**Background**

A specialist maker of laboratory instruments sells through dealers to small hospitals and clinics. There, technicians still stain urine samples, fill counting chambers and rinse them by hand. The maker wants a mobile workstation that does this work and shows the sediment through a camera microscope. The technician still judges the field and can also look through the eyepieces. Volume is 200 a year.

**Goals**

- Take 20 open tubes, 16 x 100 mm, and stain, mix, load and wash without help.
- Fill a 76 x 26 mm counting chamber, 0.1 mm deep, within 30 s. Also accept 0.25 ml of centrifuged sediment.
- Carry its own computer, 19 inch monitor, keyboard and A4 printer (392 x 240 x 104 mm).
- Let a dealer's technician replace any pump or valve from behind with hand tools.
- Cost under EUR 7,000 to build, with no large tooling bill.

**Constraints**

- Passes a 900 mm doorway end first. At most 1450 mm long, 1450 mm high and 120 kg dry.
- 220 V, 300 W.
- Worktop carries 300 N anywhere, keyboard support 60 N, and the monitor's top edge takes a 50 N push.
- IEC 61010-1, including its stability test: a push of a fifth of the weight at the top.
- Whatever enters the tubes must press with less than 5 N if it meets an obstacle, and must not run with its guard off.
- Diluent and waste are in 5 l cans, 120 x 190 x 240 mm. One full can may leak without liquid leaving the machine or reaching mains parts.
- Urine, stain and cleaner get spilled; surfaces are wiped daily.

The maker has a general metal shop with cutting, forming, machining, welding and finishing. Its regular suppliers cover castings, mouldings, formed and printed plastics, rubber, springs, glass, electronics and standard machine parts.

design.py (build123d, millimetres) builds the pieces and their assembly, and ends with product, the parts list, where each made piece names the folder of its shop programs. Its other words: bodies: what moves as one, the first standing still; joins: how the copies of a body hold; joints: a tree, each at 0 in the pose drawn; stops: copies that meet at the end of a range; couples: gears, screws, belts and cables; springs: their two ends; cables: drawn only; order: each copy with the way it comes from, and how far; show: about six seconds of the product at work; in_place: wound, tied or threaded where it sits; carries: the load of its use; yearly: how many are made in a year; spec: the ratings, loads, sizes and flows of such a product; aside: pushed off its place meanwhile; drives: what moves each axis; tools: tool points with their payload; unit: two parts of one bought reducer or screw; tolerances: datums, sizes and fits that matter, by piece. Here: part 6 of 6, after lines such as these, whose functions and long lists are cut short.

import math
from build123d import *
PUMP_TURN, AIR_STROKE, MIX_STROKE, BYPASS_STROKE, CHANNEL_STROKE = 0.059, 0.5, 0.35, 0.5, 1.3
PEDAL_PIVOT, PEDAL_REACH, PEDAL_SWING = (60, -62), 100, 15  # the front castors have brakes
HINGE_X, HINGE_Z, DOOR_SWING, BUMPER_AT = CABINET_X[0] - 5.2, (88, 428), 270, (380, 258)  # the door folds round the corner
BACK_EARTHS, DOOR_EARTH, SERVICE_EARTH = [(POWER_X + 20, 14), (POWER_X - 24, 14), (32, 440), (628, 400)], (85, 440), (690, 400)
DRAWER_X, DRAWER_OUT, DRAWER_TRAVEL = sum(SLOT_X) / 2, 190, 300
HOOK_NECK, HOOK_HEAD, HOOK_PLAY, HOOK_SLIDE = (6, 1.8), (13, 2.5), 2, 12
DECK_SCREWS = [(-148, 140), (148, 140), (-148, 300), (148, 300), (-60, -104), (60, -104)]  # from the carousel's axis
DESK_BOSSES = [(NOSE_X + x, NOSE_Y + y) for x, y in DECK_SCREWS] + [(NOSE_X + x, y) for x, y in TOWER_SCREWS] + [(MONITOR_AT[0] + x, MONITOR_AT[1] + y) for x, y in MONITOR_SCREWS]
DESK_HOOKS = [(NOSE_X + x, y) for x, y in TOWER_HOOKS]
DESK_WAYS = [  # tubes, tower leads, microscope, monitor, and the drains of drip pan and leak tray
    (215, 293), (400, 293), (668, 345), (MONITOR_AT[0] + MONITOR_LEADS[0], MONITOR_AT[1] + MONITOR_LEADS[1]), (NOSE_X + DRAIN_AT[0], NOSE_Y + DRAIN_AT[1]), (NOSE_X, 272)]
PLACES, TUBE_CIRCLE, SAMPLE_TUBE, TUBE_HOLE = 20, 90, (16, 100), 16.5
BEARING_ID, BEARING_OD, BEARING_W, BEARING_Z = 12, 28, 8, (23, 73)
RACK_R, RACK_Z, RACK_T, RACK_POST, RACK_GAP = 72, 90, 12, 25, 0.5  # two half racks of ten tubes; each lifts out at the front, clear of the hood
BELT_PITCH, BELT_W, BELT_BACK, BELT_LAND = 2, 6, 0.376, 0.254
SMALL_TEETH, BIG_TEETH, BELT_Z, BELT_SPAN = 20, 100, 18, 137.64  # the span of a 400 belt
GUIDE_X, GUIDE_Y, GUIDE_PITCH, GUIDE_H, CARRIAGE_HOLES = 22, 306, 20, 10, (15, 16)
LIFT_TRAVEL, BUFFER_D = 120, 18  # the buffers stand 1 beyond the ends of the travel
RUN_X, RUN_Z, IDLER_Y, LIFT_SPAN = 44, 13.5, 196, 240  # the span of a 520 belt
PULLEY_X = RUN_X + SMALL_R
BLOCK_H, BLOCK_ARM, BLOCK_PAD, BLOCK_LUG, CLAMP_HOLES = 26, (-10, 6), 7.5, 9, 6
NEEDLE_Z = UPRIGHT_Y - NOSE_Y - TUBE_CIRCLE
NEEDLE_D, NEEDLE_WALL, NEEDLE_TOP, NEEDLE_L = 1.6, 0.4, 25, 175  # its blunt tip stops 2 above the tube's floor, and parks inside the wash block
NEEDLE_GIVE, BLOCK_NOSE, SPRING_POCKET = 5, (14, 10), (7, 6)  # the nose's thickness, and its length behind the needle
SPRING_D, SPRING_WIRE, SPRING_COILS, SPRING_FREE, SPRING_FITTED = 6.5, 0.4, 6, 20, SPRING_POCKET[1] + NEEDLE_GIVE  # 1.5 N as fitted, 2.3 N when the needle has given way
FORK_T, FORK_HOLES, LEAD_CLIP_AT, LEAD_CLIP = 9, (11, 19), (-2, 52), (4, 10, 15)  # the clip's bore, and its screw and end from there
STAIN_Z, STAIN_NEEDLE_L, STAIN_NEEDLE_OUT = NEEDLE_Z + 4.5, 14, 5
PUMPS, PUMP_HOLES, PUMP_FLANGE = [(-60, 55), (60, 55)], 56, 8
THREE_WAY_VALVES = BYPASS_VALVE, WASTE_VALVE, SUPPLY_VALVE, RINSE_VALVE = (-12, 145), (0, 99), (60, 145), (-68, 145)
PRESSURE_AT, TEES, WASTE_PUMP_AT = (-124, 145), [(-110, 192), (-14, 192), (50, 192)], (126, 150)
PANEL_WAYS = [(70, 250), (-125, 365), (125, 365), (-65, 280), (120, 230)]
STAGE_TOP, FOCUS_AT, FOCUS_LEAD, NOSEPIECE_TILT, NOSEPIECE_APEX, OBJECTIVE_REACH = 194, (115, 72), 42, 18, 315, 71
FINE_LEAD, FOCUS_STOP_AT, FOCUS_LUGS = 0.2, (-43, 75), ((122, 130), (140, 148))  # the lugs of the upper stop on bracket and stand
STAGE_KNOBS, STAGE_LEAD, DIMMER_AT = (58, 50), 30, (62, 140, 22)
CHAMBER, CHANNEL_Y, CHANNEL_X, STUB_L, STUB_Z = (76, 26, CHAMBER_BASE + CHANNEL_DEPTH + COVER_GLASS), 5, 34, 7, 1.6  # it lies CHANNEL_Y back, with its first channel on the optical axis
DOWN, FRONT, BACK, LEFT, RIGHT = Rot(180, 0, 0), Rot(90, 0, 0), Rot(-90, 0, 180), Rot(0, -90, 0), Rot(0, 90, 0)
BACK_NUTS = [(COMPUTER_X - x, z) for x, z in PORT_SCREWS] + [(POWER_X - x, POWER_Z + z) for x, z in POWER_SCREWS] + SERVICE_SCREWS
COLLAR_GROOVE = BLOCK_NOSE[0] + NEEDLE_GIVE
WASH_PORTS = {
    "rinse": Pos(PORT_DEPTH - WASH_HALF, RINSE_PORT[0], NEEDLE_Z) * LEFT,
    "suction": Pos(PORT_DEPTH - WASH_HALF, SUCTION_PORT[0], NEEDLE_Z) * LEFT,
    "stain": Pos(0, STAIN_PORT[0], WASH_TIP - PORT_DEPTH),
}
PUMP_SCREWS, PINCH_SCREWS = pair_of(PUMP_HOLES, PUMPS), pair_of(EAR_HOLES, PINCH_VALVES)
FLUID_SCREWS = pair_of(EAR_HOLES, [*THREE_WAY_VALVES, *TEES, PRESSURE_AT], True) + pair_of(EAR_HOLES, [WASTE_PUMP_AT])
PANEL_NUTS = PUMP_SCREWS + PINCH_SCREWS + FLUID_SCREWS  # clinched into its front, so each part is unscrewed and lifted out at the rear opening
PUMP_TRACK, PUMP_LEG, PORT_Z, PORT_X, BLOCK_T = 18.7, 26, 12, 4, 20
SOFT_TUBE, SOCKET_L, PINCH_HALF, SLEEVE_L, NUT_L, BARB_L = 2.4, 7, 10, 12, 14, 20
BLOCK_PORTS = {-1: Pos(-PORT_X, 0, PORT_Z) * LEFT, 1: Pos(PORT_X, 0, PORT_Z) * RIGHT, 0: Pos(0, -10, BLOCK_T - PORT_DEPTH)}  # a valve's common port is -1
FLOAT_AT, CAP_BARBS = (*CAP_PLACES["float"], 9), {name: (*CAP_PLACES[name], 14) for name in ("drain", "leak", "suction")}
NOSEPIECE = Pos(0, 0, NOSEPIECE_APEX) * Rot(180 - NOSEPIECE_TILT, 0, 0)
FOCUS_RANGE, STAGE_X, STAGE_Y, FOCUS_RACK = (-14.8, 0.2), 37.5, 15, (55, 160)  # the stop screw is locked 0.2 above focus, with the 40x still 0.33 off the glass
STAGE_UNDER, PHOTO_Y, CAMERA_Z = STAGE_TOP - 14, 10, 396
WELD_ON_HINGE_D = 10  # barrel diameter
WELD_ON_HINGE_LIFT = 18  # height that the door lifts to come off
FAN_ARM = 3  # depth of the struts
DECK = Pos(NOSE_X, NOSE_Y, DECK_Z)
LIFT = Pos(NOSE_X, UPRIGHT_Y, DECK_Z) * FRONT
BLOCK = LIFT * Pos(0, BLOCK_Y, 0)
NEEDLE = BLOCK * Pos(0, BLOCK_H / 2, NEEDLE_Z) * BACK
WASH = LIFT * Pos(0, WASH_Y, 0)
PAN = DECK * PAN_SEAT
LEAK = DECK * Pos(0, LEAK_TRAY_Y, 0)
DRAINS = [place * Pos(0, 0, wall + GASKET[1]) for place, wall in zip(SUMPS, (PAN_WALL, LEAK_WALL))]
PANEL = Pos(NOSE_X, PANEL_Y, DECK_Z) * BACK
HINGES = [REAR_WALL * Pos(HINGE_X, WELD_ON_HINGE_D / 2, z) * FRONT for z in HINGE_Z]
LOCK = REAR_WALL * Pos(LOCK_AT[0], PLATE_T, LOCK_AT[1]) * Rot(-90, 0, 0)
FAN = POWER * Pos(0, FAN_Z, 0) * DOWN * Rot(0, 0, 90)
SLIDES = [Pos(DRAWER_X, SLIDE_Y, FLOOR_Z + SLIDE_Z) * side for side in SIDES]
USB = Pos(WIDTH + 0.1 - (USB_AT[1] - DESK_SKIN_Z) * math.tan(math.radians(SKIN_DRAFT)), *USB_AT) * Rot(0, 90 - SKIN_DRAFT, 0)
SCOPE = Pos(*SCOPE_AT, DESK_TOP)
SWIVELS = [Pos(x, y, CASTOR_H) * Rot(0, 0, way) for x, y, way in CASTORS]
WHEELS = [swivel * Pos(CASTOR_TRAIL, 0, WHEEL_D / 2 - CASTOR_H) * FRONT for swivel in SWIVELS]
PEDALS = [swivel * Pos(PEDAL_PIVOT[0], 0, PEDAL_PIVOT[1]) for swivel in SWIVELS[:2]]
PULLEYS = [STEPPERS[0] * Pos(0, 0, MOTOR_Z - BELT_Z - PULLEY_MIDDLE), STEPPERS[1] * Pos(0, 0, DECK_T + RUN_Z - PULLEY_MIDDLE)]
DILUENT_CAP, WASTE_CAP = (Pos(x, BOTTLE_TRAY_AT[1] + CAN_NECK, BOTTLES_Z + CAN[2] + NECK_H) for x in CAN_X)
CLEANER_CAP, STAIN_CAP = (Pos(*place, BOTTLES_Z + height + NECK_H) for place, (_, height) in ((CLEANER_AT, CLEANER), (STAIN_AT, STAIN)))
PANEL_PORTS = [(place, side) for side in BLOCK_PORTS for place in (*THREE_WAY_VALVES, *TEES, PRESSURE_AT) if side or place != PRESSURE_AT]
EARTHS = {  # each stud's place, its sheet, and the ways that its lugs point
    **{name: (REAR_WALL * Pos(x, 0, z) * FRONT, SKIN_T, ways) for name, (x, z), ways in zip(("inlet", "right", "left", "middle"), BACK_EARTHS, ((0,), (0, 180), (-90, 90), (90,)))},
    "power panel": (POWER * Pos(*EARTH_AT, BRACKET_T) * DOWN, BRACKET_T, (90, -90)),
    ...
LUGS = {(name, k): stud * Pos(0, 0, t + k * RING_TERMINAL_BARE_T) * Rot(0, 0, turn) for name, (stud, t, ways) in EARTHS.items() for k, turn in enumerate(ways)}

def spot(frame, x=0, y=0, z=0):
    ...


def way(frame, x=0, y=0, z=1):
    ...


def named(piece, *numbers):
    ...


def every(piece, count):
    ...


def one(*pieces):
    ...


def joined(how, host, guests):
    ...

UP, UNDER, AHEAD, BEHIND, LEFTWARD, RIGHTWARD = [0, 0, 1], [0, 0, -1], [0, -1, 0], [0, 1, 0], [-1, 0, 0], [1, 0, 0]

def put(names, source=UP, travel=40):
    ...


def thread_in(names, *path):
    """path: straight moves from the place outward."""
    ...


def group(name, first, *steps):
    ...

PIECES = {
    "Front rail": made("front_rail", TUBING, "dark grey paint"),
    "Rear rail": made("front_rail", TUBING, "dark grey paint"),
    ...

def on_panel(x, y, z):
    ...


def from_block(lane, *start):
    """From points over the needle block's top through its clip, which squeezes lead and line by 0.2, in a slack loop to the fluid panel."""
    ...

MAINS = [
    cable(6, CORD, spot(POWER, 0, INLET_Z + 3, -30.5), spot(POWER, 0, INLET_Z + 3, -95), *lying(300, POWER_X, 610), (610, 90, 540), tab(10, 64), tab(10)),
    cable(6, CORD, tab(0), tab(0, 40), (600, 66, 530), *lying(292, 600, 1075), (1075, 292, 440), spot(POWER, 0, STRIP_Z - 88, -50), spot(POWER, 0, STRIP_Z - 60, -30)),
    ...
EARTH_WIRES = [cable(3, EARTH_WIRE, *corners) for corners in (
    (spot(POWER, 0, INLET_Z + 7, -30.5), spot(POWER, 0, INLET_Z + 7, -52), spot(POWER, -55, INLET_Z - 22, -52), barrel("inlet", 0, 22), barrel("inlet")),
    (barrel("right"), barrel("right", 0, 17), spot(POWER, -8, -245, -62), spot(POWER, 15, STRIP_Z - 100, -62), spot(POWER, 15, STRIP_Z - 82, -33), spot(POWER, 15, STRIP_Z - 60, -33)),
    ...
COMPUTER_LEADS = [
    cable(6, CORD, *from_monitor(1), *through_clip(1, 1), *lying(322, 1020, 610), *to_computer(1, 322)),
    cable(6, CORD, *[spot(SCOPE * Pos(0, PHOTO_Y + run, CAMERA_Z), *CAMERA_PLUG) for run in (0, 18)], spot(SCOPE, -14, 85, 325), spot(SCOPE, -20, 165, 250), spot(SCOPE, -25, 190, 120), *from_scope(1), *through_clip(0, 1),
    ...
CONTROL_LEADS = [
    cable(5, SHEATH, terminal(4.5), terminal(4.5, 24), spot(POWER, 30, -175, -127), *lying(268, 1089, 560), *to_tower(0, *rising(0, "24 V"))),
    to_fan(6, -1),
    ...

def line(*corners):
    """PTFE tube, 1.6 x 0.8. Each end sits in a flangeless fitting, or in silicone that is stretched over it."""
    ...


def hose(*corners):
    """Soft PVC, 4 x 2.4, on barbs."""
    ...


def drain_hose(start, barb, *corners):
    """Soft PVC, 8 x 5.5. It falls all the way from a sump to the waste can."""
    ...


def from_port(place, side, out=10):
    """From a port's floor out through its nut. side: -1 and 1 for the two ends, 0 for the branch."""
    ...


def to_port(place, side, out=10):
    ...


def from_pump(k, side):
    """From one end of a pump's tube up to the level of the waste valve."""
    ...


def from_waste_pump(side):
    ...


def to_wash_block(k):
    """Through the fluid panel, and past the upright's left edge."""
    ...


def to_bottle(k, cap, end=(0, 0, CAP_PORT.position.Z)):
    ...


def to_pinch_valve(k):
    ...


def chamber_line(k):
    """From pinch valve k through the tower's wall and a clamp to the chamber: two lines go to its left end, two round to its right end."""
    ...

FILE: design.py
# needle - tee - chamber or bypass (valve 5) - wash block or needle (valve 8) - pressure sensor - sample pump - waste or supply (valve 6) - diluent or cleaner (valve 7)
#   Air gap: with the needle up, AIR_STROKE is drawn through the channel's valves; 0.1 ml of air passes the tee, and parts the sample from the diluent ahead of it
#   Mix: by the bypass, MIX_STROKE of that air is blown out at the tube's floor, and as much sample is drawn and returned twice; this lifts the sediment and stirs in the stain
#   Fill: BYPASS_STROKE at 900 deg/s (0.15 ml/s, 0.2 bar), then CHANNEL_STROKE, three times what the chamber's line holds, at 450 deg/s (0.4 bar): 1.8 ml in 21 s.
#   Fill of a centrifuged sample: nothing goes by the bypass; SLUG_STROKE draws it through the channel's valves as a slug between air, and stops it in the chamber
#   No vacuum during the fill (a split tube or a loose joint), or more than 0.8 bar (a clog), stops the pumps
#   Wash: with the waste pump on, the sample pump sends diluent or cleaner round the rising needle, and then through chamber and parked needle into the wash block
FLUID_LINES = [
    line(*from_block(-1.2, (0, NEEDLE_TOP - BLOCK_H / 2, NEEDLE_Z), (0, 36, NEEDLE_Z), (22, 36, LEAD_CLIP_AT[1])), *to_port(TEES[2], 1)),
    line(*from_port(TEES[2], 0, 22), *to_port(TEES[0], 0, 22)),
    *[run(k) for k in range(4) for run in (to_pinch_valve, chamber_line)],
    line(*from_port(TEES[1], 0), *to_port(BYPASS_VALVE, 1, 14)),
    line(*from_port(TEES[2], -1), on_panel(20, BYPASS_VALVE[1] - 14, 42), *to_port(BYPASS_VALVE, 0, 15)),
    line(from_port(BYPASS_VALVE, -1)[0], from_port(RINSE_VALVE, 1)[0]),
    line(from_port(RINSE_VALVE, -1)[0], from_port(PRESSURE_AT, 1)[0]),
    line(*from_port(PRESSURE_AT, -1), on_panel(-152, WASTE_VALVE[1], PORT_Z), *from_pump(0, -1)[::-1]),
    line(*from_pump(0, 1), from_port(WASTE_VALVE, -1)[0]),
    line(*from_port(WASTE_VALVE, 1, 12), *to_port(SUPPLY_VALVE, -1, 12)),
    line(*from_port(WASTE_VALVE, 0, 35), *to_bottle(2, WASTE_CAP)),
    line(*from_port(SUPPLY_VALVE, 1), on_panel(88, 130, 55), *to_bottle(1, DILUENT_CAP)),
    line(*from_port(SUPPLY_VALVE, 0, 35), *to_bottle(0, CLEANER_CAP)),
    line(*from_port(RINSE_VALVE, 0, 35), *to_wash_block(1), *[spot(WASH * WASH_PORTS["rinse"], z=z) for z in (50, 0)]),
    line(*from_pump(1, -1), on_panel(PUMPS[1][0] - PUMP_TRACK, WASTE_VALVE[1], 55), *to_bottle(3, STAIN_CAP)),
    line(*from_pump(1, 1), on_panel(102, 120, PORT_Z), on_panel(102, 190, PORT_Z), *to_wash_block(2), *[spot(WASH * WASH_PORTS["stain"], x, 0, z) for x, z in ((-60, 22), (0, 22), (0, 0))]),
    hose(*from_waste_pump(-1), *to_wash_block(0), *[spot(WASH * WASH_PORTS["suction"], z=z) for z in (45, BARB_L)]),
    hose(*from_waste_pump(1), *to_bottle(4, WASTE_CAP, CAP_BARBS["suction"])),
    drain_hose(DRAINS[0], "drain", (*DESK_WAYS[4], 640)),
    drain_hose(DRAINS[1], "leak", spot(DRAINS[1], z=-70), (330, 160, 640), (330, 160, 580)),
]

TRAY = one("Tray base", "Tray hub", "Tray knob") + every("Tray magnet", PLACES + 1) + every("Tray base screw", 3)
RACK_PARTS = every("Rack base", 2) + every("Tray top", 2) + every("Rack post", 6) + every("Rack screw", 6) + every("Tray top screw", 6)
RACK_TUBES = [every("Sample tube", PLACES)[k:k + PLACES // 2] for k in (0, PLACES // 2)]
SCOPE_PARTS = one("Microscope foot", "Microscope stand", "Microscope lamp", "Focus knobs", "Fine focus knobs", "Focus stop", "Stage bracket", "Stage", "Stage slide", "Stage y knob", "Stage x knob", "Brightness wheel", "Nosepiece race", "Nosepiece", "Objectives", "Microscope head", "Binocular", "Camera adapter") + every("Eyepiece", 2)
WALLS = one("Cabinet front", "Cabinet left wall", "Column", "Cabinet back", "Partition")


def castor(k):
    kind, n = ("Braked castor", k) if k < 3 else ("Castor", k - 2)
    return [f"{kind} {part}-{n}" for part in ("stem", "body", "cap", "wheels")] + named(f"{kind} tyre", 2 * n - 1, 2 * n)


def stud(name):
    return f"Earth stud-{list(EARTHS).index(name) + 1}"


def earthing(name):
    """What goes onto a stud, in order: its lugs, the spring washer and the nut."""
    return [f"Earth terminal-{k}" for k, lug in enumerate(LUGS, 1) if lug[0] == name] + [stud(name).replace("stud", part) for part in ("washer", "nut")]


def earthed(name, source):
    return [put(part, source, 15) for part in earthing(name)]


def stepper(k):
    return [f"Stepper {part}-{k}" for part in ("caps", "stator", "shaft", "leads")]


def pump(k):
    return [f"Pump {part}-{k}" for part in ("motor", "head", "rotor", "tube", "cover")]


def rack(k):
    posts = range(3 * k - 2, 3 * k + 1)
    return group(f"rack {k}", f"Rack base-{k}", put(named("Rack post", *posts)), put(named("Rack screw", *posts), UNDER), put(f"Tray top-{k}"), put(named("Tray top screw", *posts)), put(RACK_TUBES[k - 1], UP, 60))


def tube_nuts(side):
    return put([f"Tube nut-{k}" for k, (_, port) in enumerate(PANEL_PORTS, 1) if port == side], way(PANEL * BLOCK_PORTS[side]), 12)


def hinge(name, on, frame, **more):
    return {"name": name, "type": "hinge", "on": on, "moves": name, "at": spot(frame), "axis": way(frame), **more}


def slide(name, on, frame, axis, low, high, **more):
    return {"name": name, "type": "slide", "on": on, "moves": name, "at": spot(frame), "axis": axis, "range": [low, high], **more}


def pumped(*strokes):
    """The sample pump's angle after a tenth of each of these strokes."""
    return round(360 * sum(strokes) / PUMP_TURN / 10)


NEEDLE_TIP = spot(BLOCK, 0, NEEDLE_TOP - NEEDLE_L, NEEDLE_Z)
BACK_STUDS = list(EARTHS)[:len(BACK_EARTHS)]
HANGER_NUTS = [named("Hanger nut", 1, 2, 3), named("Hanger nut", 4, 5, 6)]
BOSS_SEALS = every("Boss sealant", len(DESK_BOSSES + DESK_HOOKS))
RAIL_RANGE = (-DRAWER_OUT / 2, (DRAWER_TRAVEL - DRAWER_OUT) / 2)  # each stage of the slides takes half of the travel

product = {
    "name": "Automatic urine sediment microscopy workstation",
    "yearly": 200,
    "pieces": PIECES,
    "bodies": {
        "frame": [],
        "carousel": one("Bearing hub", "Outer spacer", "Carousel pulley", "Turntable", "Drive pin", "Tray stud, thread lock") + every("Bearing outer ring", 2) + every("Pulley screw", 3) + every("Turntable screw", 3) + TRAY + RACK_PARTS + every("Sample tube", PLACES),
        "carousel motor": one("Stepper shaft", "Motor pulley", "Motor pulley set screws"),
        "needle lift": one("Guide carriage", "Needle block", "Block magnet", "Belt clamp", "Needle spring", "Crash sensor", "Lead clip", "Lead clip screw") + every("Block screw", 4) + every("Clamp screw", 2) + every("Crash sensor screw", 2),
        "needle": one("Sample needle", "Needle collar", "Needle clip", "Needle sleeve"),
        "lift motor": ["Stepper shaft-2", "Motor pulley-2", "Motor pulley set screws-2"],
        "lift idler": one("Idler"),
        "sample pump": ["Pump rotor-1"],
        "stain pump": ["Pump rotor-2"],
        "focus": one("Stage bracket"),
        "focus knobs": one("Focus knobs"),
        "fine focus": one("Fine focus knobs"),
        "stage y": one("Stage"),
        "stage x": one("Stage slide", "Chamber holder", "Counting chamber") + every("Holder screw, thread lock", 2) + every("Chamber sleeve", 4) + every("Tube clamp", 2) + every("Tube clamp screw", 4),
        "stage y knob": one("Stage y knob"),
        "stage x knob": one("Stage x knob"),
        "nosepiece": one("Nosepiece", "Objectives"),
        "drawer": one("Drawer tray", "Drawer front", "Keyboard", "Mouse") + every("Slide drawer rail", 2) + every("Drawer screw, thread lock", 6) + every("Drawer nut", 6) + every("Drawer front screw", 3) + every("Drawer magnet", 2) + ["Cabinet grommet-2"],
        "middle rails": every("Slide middle rail", 2),  # each floats between the stops inside its own slide
        "door": one("Door", "Lock barrel", "Lock nut", "Door bumper") + every("Hinge door half", 2) + [stud("door"), *earthing("door")],
        "lock": one("Lock plug"),
        "fan": one("Fan rotor"),
        **{f"castor {k}": castor(k)[1:3] for k in (1, 2, 3, 4)},
        **{f"wheel {k}": castor(k)[3:] for k in (1, 2, 3, 4)},
        **{f"pedal {k}": [f"Braked castor pedal-{k}"] for k in (1, 2)},
    },
    "joins": [
        # Base frame: MIG fillets
        *[[tie, rail, "weld"] for tie in every("Cross tie", 3) for rail in one("Front rail", "Rear rail")],
        *joined("weld", "Front rail-1", one("Long outrigger", "Lobe outrigger") + named("Frame boss", 1, 2, 3)),
        *joined("weld", "Rear rail-1", every("Short outrigger", 2) + named("Frame boss", 4, 5, 6)),
        ["Castor boss-1", "Long outrigger-1", "weld"], ["Castor boss-2", "Lobe outrigger-1", "weld"], *[[f"Castor boss-{k + 2}", f"Short outrigger-{k}", "weld"] for k in (1, 2)],
        *joined("glue", "Front rail-1", named("Foam tape", 1, 2, 3)), *joined("glue", "Rear rail-1", named("Foam tape", 4, 5, 6)), *joined("glue", "Plinth-1", every("Foam tape", 6)),
        # Cabinet and tower: TIG welds at the tabs, and stitches from inside; the splash wall's foot is welded tight
        *joined("weld", "Cabinet floor-1", WALLS + one("Bay liner")),
        *joined("weld", "Cabinet top-1", WALLS + every("Slide hanger", 2) + every("Desk rib", 3) + every("Desk boss", len(DESK_BOSSES)) + every("Tower hook", 2)),
        *joined("weld", "Column-1", WALLS[:2]),
        *joined("weld", "Cabinet back-1", WALLS[:2] + one("Partition")),
        *joined("weld", "Cabinet front-1", one("Bay liner") + every("Desk rib", 3)),
        *joined("weld", "Cabinet left wall-1", every("Hinge pin half", 2)), *joined("weld", "Door-1", every("Hinge door half", 2)),
        *joined("weld", "Tower shell-1", one("Tower left wall", "Right cheek", "Hood frame")),
        *joined("weld", "Hood frame-1", one("Left cheek", "Right cheek", "Niche")),
        ["Left cheek-1", "Tower left wall-1", "weld"], *joined("weld", "Seam strip-1", one("Tower left wall", "Tower shell")),
        # Clinched
        *joined("press", "Cabinet back-1", every("Back nut", len(BACK_NUTS)) + [stud(name) for name in BACK_STUDS]),
        *[[nut, f"Slide hanger-{k}", "press"] for k in (1, 2) for nut in HANGER_NUTS[k - 1] + [f"Clip nut-{k}"]],
        *joined("press", "Cable duct-1", every("Duct nut", 4)), *joined("press", "Drawer tray-1", every("Drawer nut", 6)),
        *joined("press", "Tower left wall-1", named("Cover nut", 1, 2, 3) + [stud("tower")]), *joined("press", "Tower shell-1", named("Cover nut", 4, 5, 6)),
        *[[stud(sheet.lower()), f"{sheet}-1", "press"] for sheet in ("Power panel", "Door", "Service cover", "Tower cover")],
        *joined("press", "Pan bridge-1", every("Probe standoff", 4) + every("Pan nut", 2)), *joined("press", "Fluid panel-1", every("Board standoff", 6) + every("Panel nut", len(PANEL_NUTS))),
        # Bonded, snapped or set down
        *joined("glue", "Desk adhesive-1", one("Cabinet top", "Desk skin")), *joined("glue", "Desk adhesive-2", one("Desk skin", "Worktop")),
        *joined("glue", "Cabinet top-1", every("Cable upstand", len(DESK_WAYS))), *joined("glue", "Drawer front-1", every("Drawer magnet", 2)),
        *joined("glue", "Worktop-1", BOSS_SEALS + one("Foot sealant")), *joined("glue", "Sill sealant-1", one("Collar", "Niche")),
        ["USB socket-1", "Desk skin-1", "glue"], ["Desk pad-1", "Worktop-1", "glue"], ["Door bumper-1", "Door-1", "glue"],
        *joined("glue", "Hood-1", every("Hood block", 4)), ["Status lamp strip-1", "Left cheek-1", "glue"], ["Counting chamber-1", "Chamber holder-1", "glue"],
        *[join for k in range(1, 5) for join in ([f"Hood magnet-{k}", f"Hood block-{k}", "glue"], [f"Hood magnet-{k}", "Hood frame-1", "magnet"])],
        ["Mains switch-1", "Cabinet front-1", "snap"],
        *joined("rests", "Cabinet floor-1", one("Bottle tray", "Printer")), *joined("rests", "Bottle tray-1", every("Can", 2) + one("Cleaner bottle", "Stain bottle")),
        *joined("rests", "Drawer tray-1", one("Keyboard", "Mouse")), ["Microscope foot-1", "Worktop-1", "rests"],
        # Carousel and needles
        *joined("press", "Bearing hub-1", every("Bearing outer ring", 2)), ["Drive pin-1", "Turntable-1", "press"],
        *joined("rests", "Tray base-1", every("Rack base", 2)), *joined("rests", "Rack base-1", RACK_TUBES[0]), *joined("rests", "Rack base-2", RACK_TUBES[1]),
        *joined("glue", "Tray base-1", every("Tray magnet", PLACES + 1)), ["Block magnet-1", "Needle block-1", "glue"],  # potted in epoxy resin
        ["Needle collar-1", "Sample needle-1", "solder"],  # silver solder, by torch
        ["Stain needle-1", "Wash block-1", "glue"],
        ["Needle sleeve-1", "Sample needle-1", "press"], *joined("press", "Counting chamber-1", every("Chamber sleeve", 4)),
    ],

    "joints": [
        hinge("carousel", "frame", DECK),
        hinge("carousel motor", "frame", DECK * Pos(0, BELT_SPAN, BELT_Z)),
        slide("needle lift", "frame", BLOCK * Pos(GUIDE_X, 0, GUIDE_H), UP, -LIFT_TRAVEL, 0),
        slide("needle", "needle lift", NEEDLE * Pos(0, 0, -4), UP, 0, NEEDLE_GIVE),
        hinge("lift motor", "frame", PULLEYS[1]),
        hinge("lift idler", "frame", LIFT * Pos(PULLEY_X, IDLER_Y, RUN_Z)),
        hinge("sample pump", "frame", PANEL * Pos(*PUMPS[0])),
        hinge("stain pump", "frame", PANEL * Pos(*PUMPS[1])),
        slide("focus", "frame", SCOPE * Pos(0, 90, 140), UP, *FOCUS_RANGE, holds_by=one("Stage bracket", "Microscope stand")),
        *[hinge(knobs, "frame", SCOPE * Pos(0, *FOCUS_AT) * RIGHT) for knobs in ("focus knobs", "fine focus")],
        slide("stage y", "focus", SCOPE * Pos(0, 37, STAGE_UNDER), BEHIND, -STAGE_Y, STAGE_Y),
        slide("stage x", "stage y", SCOPE * Pos(0, 49, STAGE_TOP), RIGHTWARD, -STAGE_X, STAGE_X),
        *[hinge(f"stage {axis} knob", "stage y", SCOPE * Pos(*STAGE_KNOBS, STAGE_UNDER)) for axis in "yx"],
        hinge("nosepiece", "frame", SCOPE * NOSEPIECE * Pos(0, 0, 53), holds_by=one("Nosepiece", "Nosepiece race")),  # a detent at each objective
        slide("middle rails", "frame", SLIDES[0], AHEAD, *RAIL_RANGE),
        slide("drawer", "middle rails", SLIDES[0], AHEAD, *RAIL_RANGE),
        hinge("door", "frame", HINGES[0] * Pos(0, 0, WELD_ON_HINGE_D / 2) * Rot(-90, 0, 0), range=[0, DOOR_SWING]),
        hinge("lock", "door", LOCK, range=[-90, 0], holds_by=one("Lock plug", "Lock barrel")),
        hinge("fan", "frame", FAN * Pos(0, 0, FAN_ARM)),
        *[hinge(f"castor {k}", "frame", SWIVELS[k - 1]) for k in (1, 2, 3, 4)],
        *[hinge(f"wheel {k}", f"castor {k}", WHEELS[k - 1]) for k in (1, 2, 3, 4)],
        *[hinge(f"pedal {k}", f"castor {k}", PEDALS[k - 1] * BACK, range=[0, PEDAL_SWING], holds_by=[f"Braked castor pedal-{k}", f"Braked castor body-{k}"]) for k in (1, 2)],
    ],
    "stops": [
        {"joint": "door", "at": DOOR_SWING, "between": one("Door bumper", "Cabinet left wall")},
        {"joint": "focus", "at": FOCUS_RANGE[1], "between": one("Stage bracket", "Focus stop")},
        {"joint": "needle", "at": 0, "between": one("Needle collar", "Needle block")},
        {"joint": "needle", "at": NEEDLE_GIVE, "between": one("Needle clip", "Needle block")},
    ],
    "springs": [{"copy": "Needle spring-1", "from": ["needle lift", spot(NEEDLE, z=SPRING_FITTED - COLLAR_GROOVE)], "to": ["needle", spot(NEEDLE, z=-COLLAR_GROOVE)]}],
    "couples": [
        {"follows": "carousel motor", "drive": "carousel", "between": one("Motor pulley", "Carousel pulley"), "belt": "Carousel belt-1"},
        {"follows": "lift motor", "drive": "needle lift", "between": ["Motor pulley-2", "Belt clamp-1"], "belt": "Lift belt-1", "ratio": -360 / (SMALL_TEETH * BELT_PITCH)},
        {"follows": "lift idler", "drive": "lift motor", "between": ["Idler-1", "Motor pulley-2"], "belt": "Lift belt-1"},
        {"follows": "focus knobs", "drive": "focus", "between": one("Focus knobs", "Stage bracket"), "ratio": -360 / FOCUS_LEAD, "unit": True},
        {"follows": "fine focus", "drive": "focus knobs", "between": one("Fine focus knobs", "Focus knobs"), "ratio": FOCUS_LEAD / FINE_LEAD, "unit": True},
        {"follows": "stage y knob", "drive": "stage y", "between": one("Stage y knob", "Stage bracket"), "ratio": 360 / STAGE_LEAD, "unit": True},
        {"follows": "stage x knob", "drive": "stage x", "between": one("Stage x knob", "Stage slide"), "ratio": 360 / STAGE_LEAD, "unit": True},
    ],
    "drives": [
        {"joint": "carousel", "by": ["Stepper stator-1", "Stepper shaft-1"], "rated": 0.7, "peak": 0.8, "speed": 72},
        {"joint": "needle lift", "by": ["Stepper stator-2", "Stepper shaft-2"], "rated": 15, "peak": 25, "speed": 80},
        {"joint": "sample pump", "by": ["Pump motor-1", "Pump rotor-1"], "rated": 0.2, "peak": 0.4, "speed": 900},
        {"joint": "stain pump", "by": ["Pump motor-2", "Pump rotor-2"], "rated": 0.1, "peak": 0.2, "speed": 360},
    ],
    "tools": [{"on": "Sample needle-1", "at": NEEDLE_TIP, "payload_kg": 0.005}, {"on": "Tray base-1", "at": spot(DECK, 0, TUBE_CIRCLE, RACK_Z), "payload_kg": 0.4}],
    # Rails
    #   220 V AC, 2 A: inlet with fuse T 4 A, two-pole switch, outlet block (computer, monitor, printer, microscope lamp) and power supply
    #   Earth: the inlet has a stud of its own on the cabinet. From three more studs wires go to outlet block, power panel and supply, door, tower and its cover, and service cover
    #   24 V DC, 6.5 A, power supply: fan, and control board (fuse 5 A); the motor rail runs through the hood switch, which cuts all four drives
    #   5 V DC, 1 A, converter on the control board: controller, sensors and lamps. 12 V DC, 0.25 A, computer: camera
    # Loads; each has a cable of its own to the header of its name in PLUGS
    #   Like plugs have like pins. JST VH: supply 2 ways, hood switch 3. XH: valves and waste pump 2, 5 V sensors 3, motors 4, lamps 6. PH: float switches 2, RS-232 3
    #   Four stepper motors: a driver module each, and four cores of 0.34 mm2. A phase is set to 0.6 A rms for carousel and lift and 0.8 A for the stain pump (A4988),
    #   and to 1.5 A for the sample pump (DRV8825 with a heat sink). None needs a brake
    #   Four pinch valves, four three-port valves and the waste pump: a MOSFET with its flyback diode each, 0.17 A
    #   Hall sensors (tray place, tray home, lift top, lift bottom), the needle's crash sensor and three float switches (cleaner, diluent, waste): inputs with pull-ups.
    #   A dark or open crash sensor stops lift and carousel. Its 5 V comes on with the drivers: before each stroke its line must read high without them and low with them.
    #   A full waste can, an empty supply or a broken lead stops the pumps. Pressure sensor and motor rail: ADC
    #   Five lamps: a shift register, through 470 ohm. Computer: RS-232
    "cables": MAINS + EARTH_WIRES + COMPUTER_LEADS + CONTROL_LEADS + FLUID_LINES,
    # Each weldment is powder coated before anything else is fitted to it, and cables and tubes are laid before the covers close; neither is a step here
    "order": [
        group("base frame", "Front rail-1", put(every("Cross tie", 3), BEHIND), put("Rear rail-1", BEHIND), put(one("Long outrigger", "Lobe outrigger"), AHEAD), put(every("Short outrigger", 2), BEHIND),
              put(every("Frame boss", 6)), put(every("Castor boss", 4), UNDER, 60), *[put(castor(k) + named("Braked castor pedal", k) * (k < 3), UNDER) for k in (1, 2, 3, 4)]),
        {"put": ["@base frame"]},
        put(every("Foam tape", 6)), put("Plinth-1", UP, 80),
        *[group(f"hanger {k}", f"Slide hanger-{k}", put(HANGER_NUTS[k - 1], outward), put(f"Clip nut-{k}", inward)) for k, outward, inward in ((1, LEFTWARD, RIGHTWARD), (2, RIGHTWARD, LEFTWARD))],
        group("cabinet top", "Cabinet top-1", put(every("Desk boss", len(DESK_BOSSES)) + every("Tower hook", 2)), put("@hanger 1", UNDER), put("@hanger 2", UNDER), put(every("Desk rib", 3), UNDER)),
        group("cabinet back", "Cabinet back-1", put(every("Back nut", len(BACK_NUTS)), AHEAD), put([stud(name) for name in BACK_STUDS], BEHIND)),
        group("cabinet", "Cabinet floor-1", put("Cabinet front-1"), put("Bay liner-1"), put("Column-1"), put("Cabinet left wall-1"), put("Partition-1"),
              put("@cabinet back", BEHIND), put(every("Hinge pin half", 2), LEFTWARD), put("@cabinet top", UP, 200)),
        put("@cabinet", UP, 60),
        *[thread_in(every(piece, 6), (0, 0, 70), (0, 420, 0)) for piece in ("Frame washer", "Frame screw")],
        put("Printer grommet-1", UNDER), put("Rear grommet-1", BEHIND), put("USB grommet-1", RIGHTWARD),
        put("Desk adhesive-1"), put("Desk skin-1", UP, 80), put("Desk adhesive-2"), put("Worktop-1"), put(every("Cable upstand", len(DESK_WAYS))), put("USB socket-1", way(USB)), put("Desk pad-1"),
        {"put": BOSS_SEALS, "in_place": "poured"},
        put("Cabinet grommet-1", RIGHTWARD), put(one("Mains switch", "Mains rocker"), AHEAD),
        group("duct", "Cable duct-1", put(every("Duct nut", 4), LEFTWARD)),
        thread_in("@duct", (-30, 0, 0), (0, 0, -30), (0, 340, 0)), put(every("Duct screw", 4), RIGHTWARD),
        *[step for name in BACK_STUDS for step in earthed(name, AHEAD)],
        *[thread_in(f"{piece}-{k}", (out, 0, 0), (0, 70, -60), (over, 0, 0), (0, 120, 0)) for k, out, over in ((1, -15, 130), (2, 15, 15)) for piece in ("Cable clip", "Clip washer", "Clip screw")],
        group("power panel", "Power panel-1", put(stud("power panel"), BEHIND), *earthed("power panel", AHEAD), put("Mains inlet-1", BEHIND), put(every("Inlet screw", 2), BEHIND), put(every("Inlet nut", 2), AHEAD),
              put(one("Power supply", "Terminal cover"), AHEAD), put("Socket strip-1", AHEAD), put(one("Fan frame", "Fan rotor"), AHEAD),
              put(every("Supply screw", 4) + every("Socket strip screw", 2) + every("Fan screw", 4), BEHIND),
              thread_in(named("Fan nut", 1, 2), (0, -7, 0), (20, 0, 0)), thread_in(named("Fan nut", 3, 4), (0, -7, 0), (-20, 0, 0))),
        put("@power panel", BEHIND, 60), put(every("Power panel screw", 4), BEHIND),
        group("computer", "Computer-1", put("Port cover-1", BEHIND), put(every("Computer screw", 4), BEHIND)),
        put("@computer", BEHIND, 330), put(every("Port cover screw", 4), BEHIND), {"put": ["Cable tie-1"], "in_place": "tied"},
        group("bottles", "Bottle tray-1", put(every("Can", 2) + one("Cleaner bottle", "Stain bottle"), UP, 60), put(one("Diluent cap", "Waste cap", "Cleaner cap with level sensor", "Stain cap"), UP, 280), put(every("Cap ring", 4)), put(every("Cap tube nut", 4))),
        thread_in("@bottles", (0, 0, 35), (0, 380, 0)),
        group("drawer front", "Drawer front-1", put(every("Drawer magnet", 2), BEHIND)),
        group("drawer", "Drawer tray-1", put(named("Drawer nut", 1, 2, 3), RIGHTWARD), put(named("Drawer nut", 4, 5, 6), LEFTWARD), put("Cabinet grommet-2", BEHIND),
              put("@drawer front", AHEAD), put(every("Drawer front screw", 3), BEHIND),
              put("Slide drawer rail-1", LEFTWARD), put("Slide drawer rail-2", RIGHTWARD),
              put(named("Drawer screw, thread lock", 1, 2, 3), LEFTWARD), put(named("Drawer screw, thread lock", 4, 5, 6), RIGHTWARD)),
        put(every("Slide cabinet rail", 2) + every("Slide middle rail", 2), AHEAD, 380),
        *[{**thread_in(named("Hanger screw", 3 * k - 2, 3 * k - 1, 3 * k), (inward, 0, 0), (0, -350, 0)), "aside": {f"Slide middle rail-{k}": [0, DRAWER_OUT / 2, 0]}} for k, inward in ((1, 30), (2, -30))],
        put("@drawer", AHEAD, 220),
        thread_in("Mouse-1", (0, -200, 0), (0, 0, 50)), put("Keyboard-1", UP, 50),
        put(one("Printer", "Paper support"), AHEAD, 360),
        group("service cover", "Service cover-1", put(stud("service cover"), BEHIND), *earthed("service cover", AHEAD)),
        put("@service cover", BEHIND), put(every("Service cover screw", 4), BEHIND),
        group("door", "Door-1", put(every("Hinge door half", 2), LEFTWARD), put(stud("door"), BEHIND), *earthed("door", AHEAD), put("Door bumper-1", BEHIND),
              put("Lock barrel-1", BEHIND), put("Lock nut-1", AHEAD), put("Lock plug-1", AHEAD)),  # the plug comes in its barrel, and only its cam is screwed on from inside
        put(every("Hinge ring", 2), UP, 25), thread_in("@door", (0, 0, WELD_ON_HINGE_LIFT + 1), (0, 60, 0)),

        group("hub", "Bearing hub-1", put(["Bearing inner ring-2", "Bearing outer ring-2"], UNDER, 70), put("Outer spacer-1", UNDER, 70), put("Inner spacer-1", UNDER, 70),
              put(["Bearing inner ring-1", "Bearing outer ring-1"], UNDER), put("Carousel pulley-1", UNDER), put(every("Pulley screw", 3), UNDER)),
        group("carousel drive", "Motor bracket-1", put(stepper(1)), put(every("Carousel motor screw, thread lock", 4), UNDER), put(one("Motor pulley", "Motor pulley set screws"), UNDER)),
        group("bridge", "Pan bridge-1", put(every("Probe standoff", 4), way(PAN)), *[put(every(*piece), way(PAN, z=-1)) for piece in (("Pan nut", 2), ("Carousel home sensor", 2), ("Carousel sensor screw", 4))]),
        *[group(name, pan, put(f"Drain gasket-{k}", way(seat)), put(f"Drain fitting-{k}", way(seat)), put(f"Drain nut-{k}", way(seat, z=-1))) for k, name, pan, seat in ((1, "pan", "Drip pan-1", PAN), (2, "leak tray", "Leak tray-1", LEAK))],
        group("turntable", "Turntable-1", put(one("Drive pin", "Tray stud, thread lock"))),
        group("needle block", "Needle block-1", put("Block magnet-1", BEHIND), put(one("Crash sensor", "Lead clip")), put(every("Crash sensor screw", 2) + one("Lead clip screw"))),
        group("lift", "Upright-1", put(one("Guide rail", "Guide carriage"), AHEAD), put(every("Guide screw", 6), AHEAD),
              {**put(named("Guide screw", 7, 8), AHEAD), "aside": {"Guide carriage-1": [0, 0, -LIFT_TRAVEL / 2]}}, put(every("Buffer", 2), AHEAD), put(every("Buffer screw", 2), AHEAD),
              put(every("Lift home sensor", 2), AHEAD), put(every("Lift sensor screw", 4), AHEAD),
              put(stepper(2), BEHIND), put(every("Lift motor screw", 4), AHEAD), put(["Motor pulley-2", "Motor pulley set screws-2"], AHEAD),
              put("Idler shaft-1", AHEAD), put("Idler washer-1", BEHIND), put("Idler nut-1", BEHIND), put("Idler-1", AHEAD), put("Idler clip-1", UNDER, 12),
              put("@needle block", AHEAD), put(every("Block screw", 4), AHEAD), {"put": ["Lift belt-1"], "in_place": "threaded"},
              thread_in("Belt clamp-1", (3, 0, 0), (0, -30, 0)), put(every("Clamp screw", 2), RIGHTWARD),
              put(named("Post", 4, 5), BEHIND), put(every("Tie screw", 2), AHEAD), put("Upright foot-1", BEHIND), put(every("Upright screw", 4), BEHIND)),
        group("fluid panel", "Fluid panel-1", put(every("Board standoff", 6) + every("Panel nut", len(PANEL_NUTS)), AHEAD), put(every("Panel grommet", len(PANEL_WAYS)), BEHIND),
              put(pump(1), BEHIND, 60), put(pump(2), BEHIND, 60), put(every("Pump screw", len(PUMP_SCREWS)), BEHIND),
              put(every("Three-port valve", 4) + every("Tee", 3) + one("Pressure sensor", "Waste pump"), BEHIND), put(every("Fluid part screw", len(FLUID_SCREWS)), BEHIND), *[tube_nuts(side) for side in BLOCK_PORTS],
              put(every("Pinch valve", 4), BEHIND, 60), put(every("Pinch valve screw", 8), BEHIND), thread_in(every("Pinch tube", 4), (14, 0, 0), (0, 30, 0)), put("Control board-1", BEHIND), put(every("Board screw", 6), BEHIND)),
        group("sampler", "Deck-1", put("Axle support-1"), put(every("Support screw", 3)), put("Axle-1"), put("@hub", UP, 90), put("Axle cap-1"), put("Axle screw, thread lock-1"),
              put("@carousel drive"), {"put": ["Carousel belt-1"], "in_place": "threaded"}, put(every("Bracket screw, thread lock", 4)),
              put("@bridge", UP, 100), put(every("Bridge screw", 4)), put("@pan", UP, 100), put(every("Pan washer", 2), way(PAN)), put(every("Pan screw", 2), way(PAN)),
              put("@turntable"), put(every("Turntable screw", 3)),
              put(named("Post", 1, 2, 3)), put(every("Post screw", 3), UNDER), put("@lift"), put(every("Foot screw", 4)),
              put("@leak tray"), put(named("Pan washer", 3, 4)), put(named("Pan screw", 3, 4)),
              put("@fluid panel", BEHIND, 60), put(every("Fluid panel screw, thread lock", 2)), put(every("Panel tie screw", 2), BEHIND)),
        put("@sampler"), put(every("Deck screw", len(DECK_SCREWS))),

        group("tower wall", "Tower left wall-1", put(named("Cover nut", 1, 2, 3), AHEAD, 15), put(stud("tower"), LEFTWARD), put("Seam strip-1", RIGHTWARD)),
        group("tower", "Tower shell-1", put(named("Cover nut", 4, 5, 6), AHEAD, 15), put("@tower wall", UNDER), put("Hood frame-1", AHEAD, 80), put(one("Left cheek", "Right cheek"), AHEAD, 80), put("Niche-1", UNDER),
              put(every("Tube grommet", 2), RIGHTWARD), put("Status lamp strip-1", AHEAD), *earthed("tower", RIGHTWARD),
              put("Hood switch-1", BEHIND), put(every("Hood switch screw", 2), AHEAD)),
        thread_in("@tower", (0, -HOOK_SLIDE, 0), (0, 0, 5), (0, -620, 0)),
        thread_in("Tower screw-1", (0, 0, 40), (40, 0, 0), (0, 100, 0)), thread_in("Tower screw-2", (0, 0, 40), (-40, 0, 0), (0, 100, 0)),
        thread_in("Collar-1", (0, 0, 10), (0, -300, 0)), put("Clear ring-1", UP, 30), put(every("Ring screw", 3)), {"put": one("Foot sealant", "Sill sealant"), "in_place": "poured"},
        group("tower cover", "Tower cover-1", put(stud("tower cover"), BEHIND), *earthed("tower cover", AHEAD)),
        put("@tower cover", BEHIND), put(every("Cover screw", 6), BEHIND),
        group("tray", "Tray base-1", put(every("Tray magnet", PLACES + 1), UNDER), put("Tray hub-1"), put(every("Tray base screw", 3), UNDER)),
        rack(1), rack(2), thread_in("@tray", (0, 0, 69.5), (0, -300, 0)), thread_in("Tray knob-1", (0, 0, 20), (0, -300, 0)), thread_in("@rack 1", (0, 0, 69.5), (0, -300, 0)),
        group("wash block", "Wash block-1", put("Stain needle-1", UNDER), put("Wash tube nut-2", AHEAD)),
        put("@wash block", AHEAD, 140), put(every("Wash block screw", 2), AHEAD), put(one("Wash tube nut", "Suction barb"), LEFTWARD, 20),
        group("sample needle", "Sample needle-1", put("Needle collar-1", UP, 60), put("Needle sleeve-1")),
        put("Needle spring-1", UNDER, 20), put("@sample needle", UP, 180), put("Needle clip-1", AHEAD, 15),
        group("hood", "Hood-1", put(every("Hood block", 4), BEHIND), put(every("Hood magnet", 4), BEHIND)),
        thread_in("@hood", (0, -100, 0)),
        thread_in("@rack 2", (0, 0, 69.5), (0, -300, 0)),  # as in use, loaded and with the hood on; half a turn brings the other rack to this place

        group("monitor", one("Monitor neck", "Monitor case", "Monitor screen"), put("Monitor foot-1", UNDER), put(every("Monitor neck screw", 4), UNDER)),
        put("@monitor"), put(every("Monitor washer", 4)), put(every("Monitor screw", 4)),
        put(SCOPE_PARTS), put("Camera-1"),
        group("glass", "Counting chamber-1", put(named("Chamber sleeve", 1, 2), LEFTWARD), put(named("Chamber sleeve", 3, 4), RIGHTWARD)),
        group("chamber", "Chamber holder-1", put("@glass"), put(every("Tube clamp", 2)), put(every("Tube clamp screw", 4))),
        put("@chamber", AHEAD, 100), put(every("Holder screw, thread lock", 2), UP, 15),
    ],
    "show": [
        {"move": {"carousel": 54, "sample pump": pumped(AIR_STROKE), "middle rails": RAIL_RANGE[1], "drawer": RAIL_RANGE[1]}, "seconds": 0.8, "steady": True},  # index, and draw air
        {"move": {"needle lift": -LIFT_TRAVEL, "stain pump": 540}, "seconds": 1.5, "steady": True},
        {"move": {"sample pump": pumped(AIR_STROKE, -MIX_STROKE)}, "seconds": 0.4, "steady": True},  # mix
        {"move": {"sample pump": pumped(AIR_STROKE, -MIX_STROKE, BYPASS_STROKE)}, "seconds": 0.4, "steady": True},  # draw by the bypass
        {"move": {"sample pump": pumped(AIR_STROKE, -MIX_STROKE, BYPASS_STROKE, CHANNEL_STROKE)}, "seconds": 1.8, "steady": True},  # fill a channel
        {"move": {"stage x": 7, "stage y": -2 * CHANNEL_Y, "focus": -0.4}, "seconds": 0.5},  # the operator works the microscope
        {"move": {"stage x": 0, "focus": 0, "nosepiece": -90}, "seconds": 0.5},  # from 10x to 40x
        {"move": {"sample pump": 0, "needle lift": 0}, "seconds": 1.5, "steady": True},  # wash
        {"move": {"carousel": 108, "middle rails": 0, "drawer": 0}, "seconds": 0.8, "steady": True},
    ],
    "tolerances": {"Bearing hub": {"features": [{"at": [0, 0, BEARING_W / 2], "size": "JS7"}]}},  # about the drawn size, this is 28 N7
    "carries": [{"on": ["Worktop-1"], "newtons": 300}, {"on": ["Drawer tray-1"], "newtons": 60}],
    "spec": {
        "grams": 105000,
        "size": [1293, 805, 1305],
        "volts": 220,
        "watts": 300,
        "flows": [{"of": "water", "bar": 1, "in": start, "out": end, "bore": 0.7} for start, end in (
            (spot(BLOCK, 0, NEEDLE_TOP - NEEDLE_L + 2, NEEDLE_Z), spot(BLOCK, 0, NEEDLE_TOP - 1, NEEDLE_Z)),
            (spot(WASH * WASH_PORTS["stain"], z=NUT_L - 1), spot(WASH, 0, 1 - STAIN_NEEDLE_OUT, STAIN_Z)),
        )],
    },
}
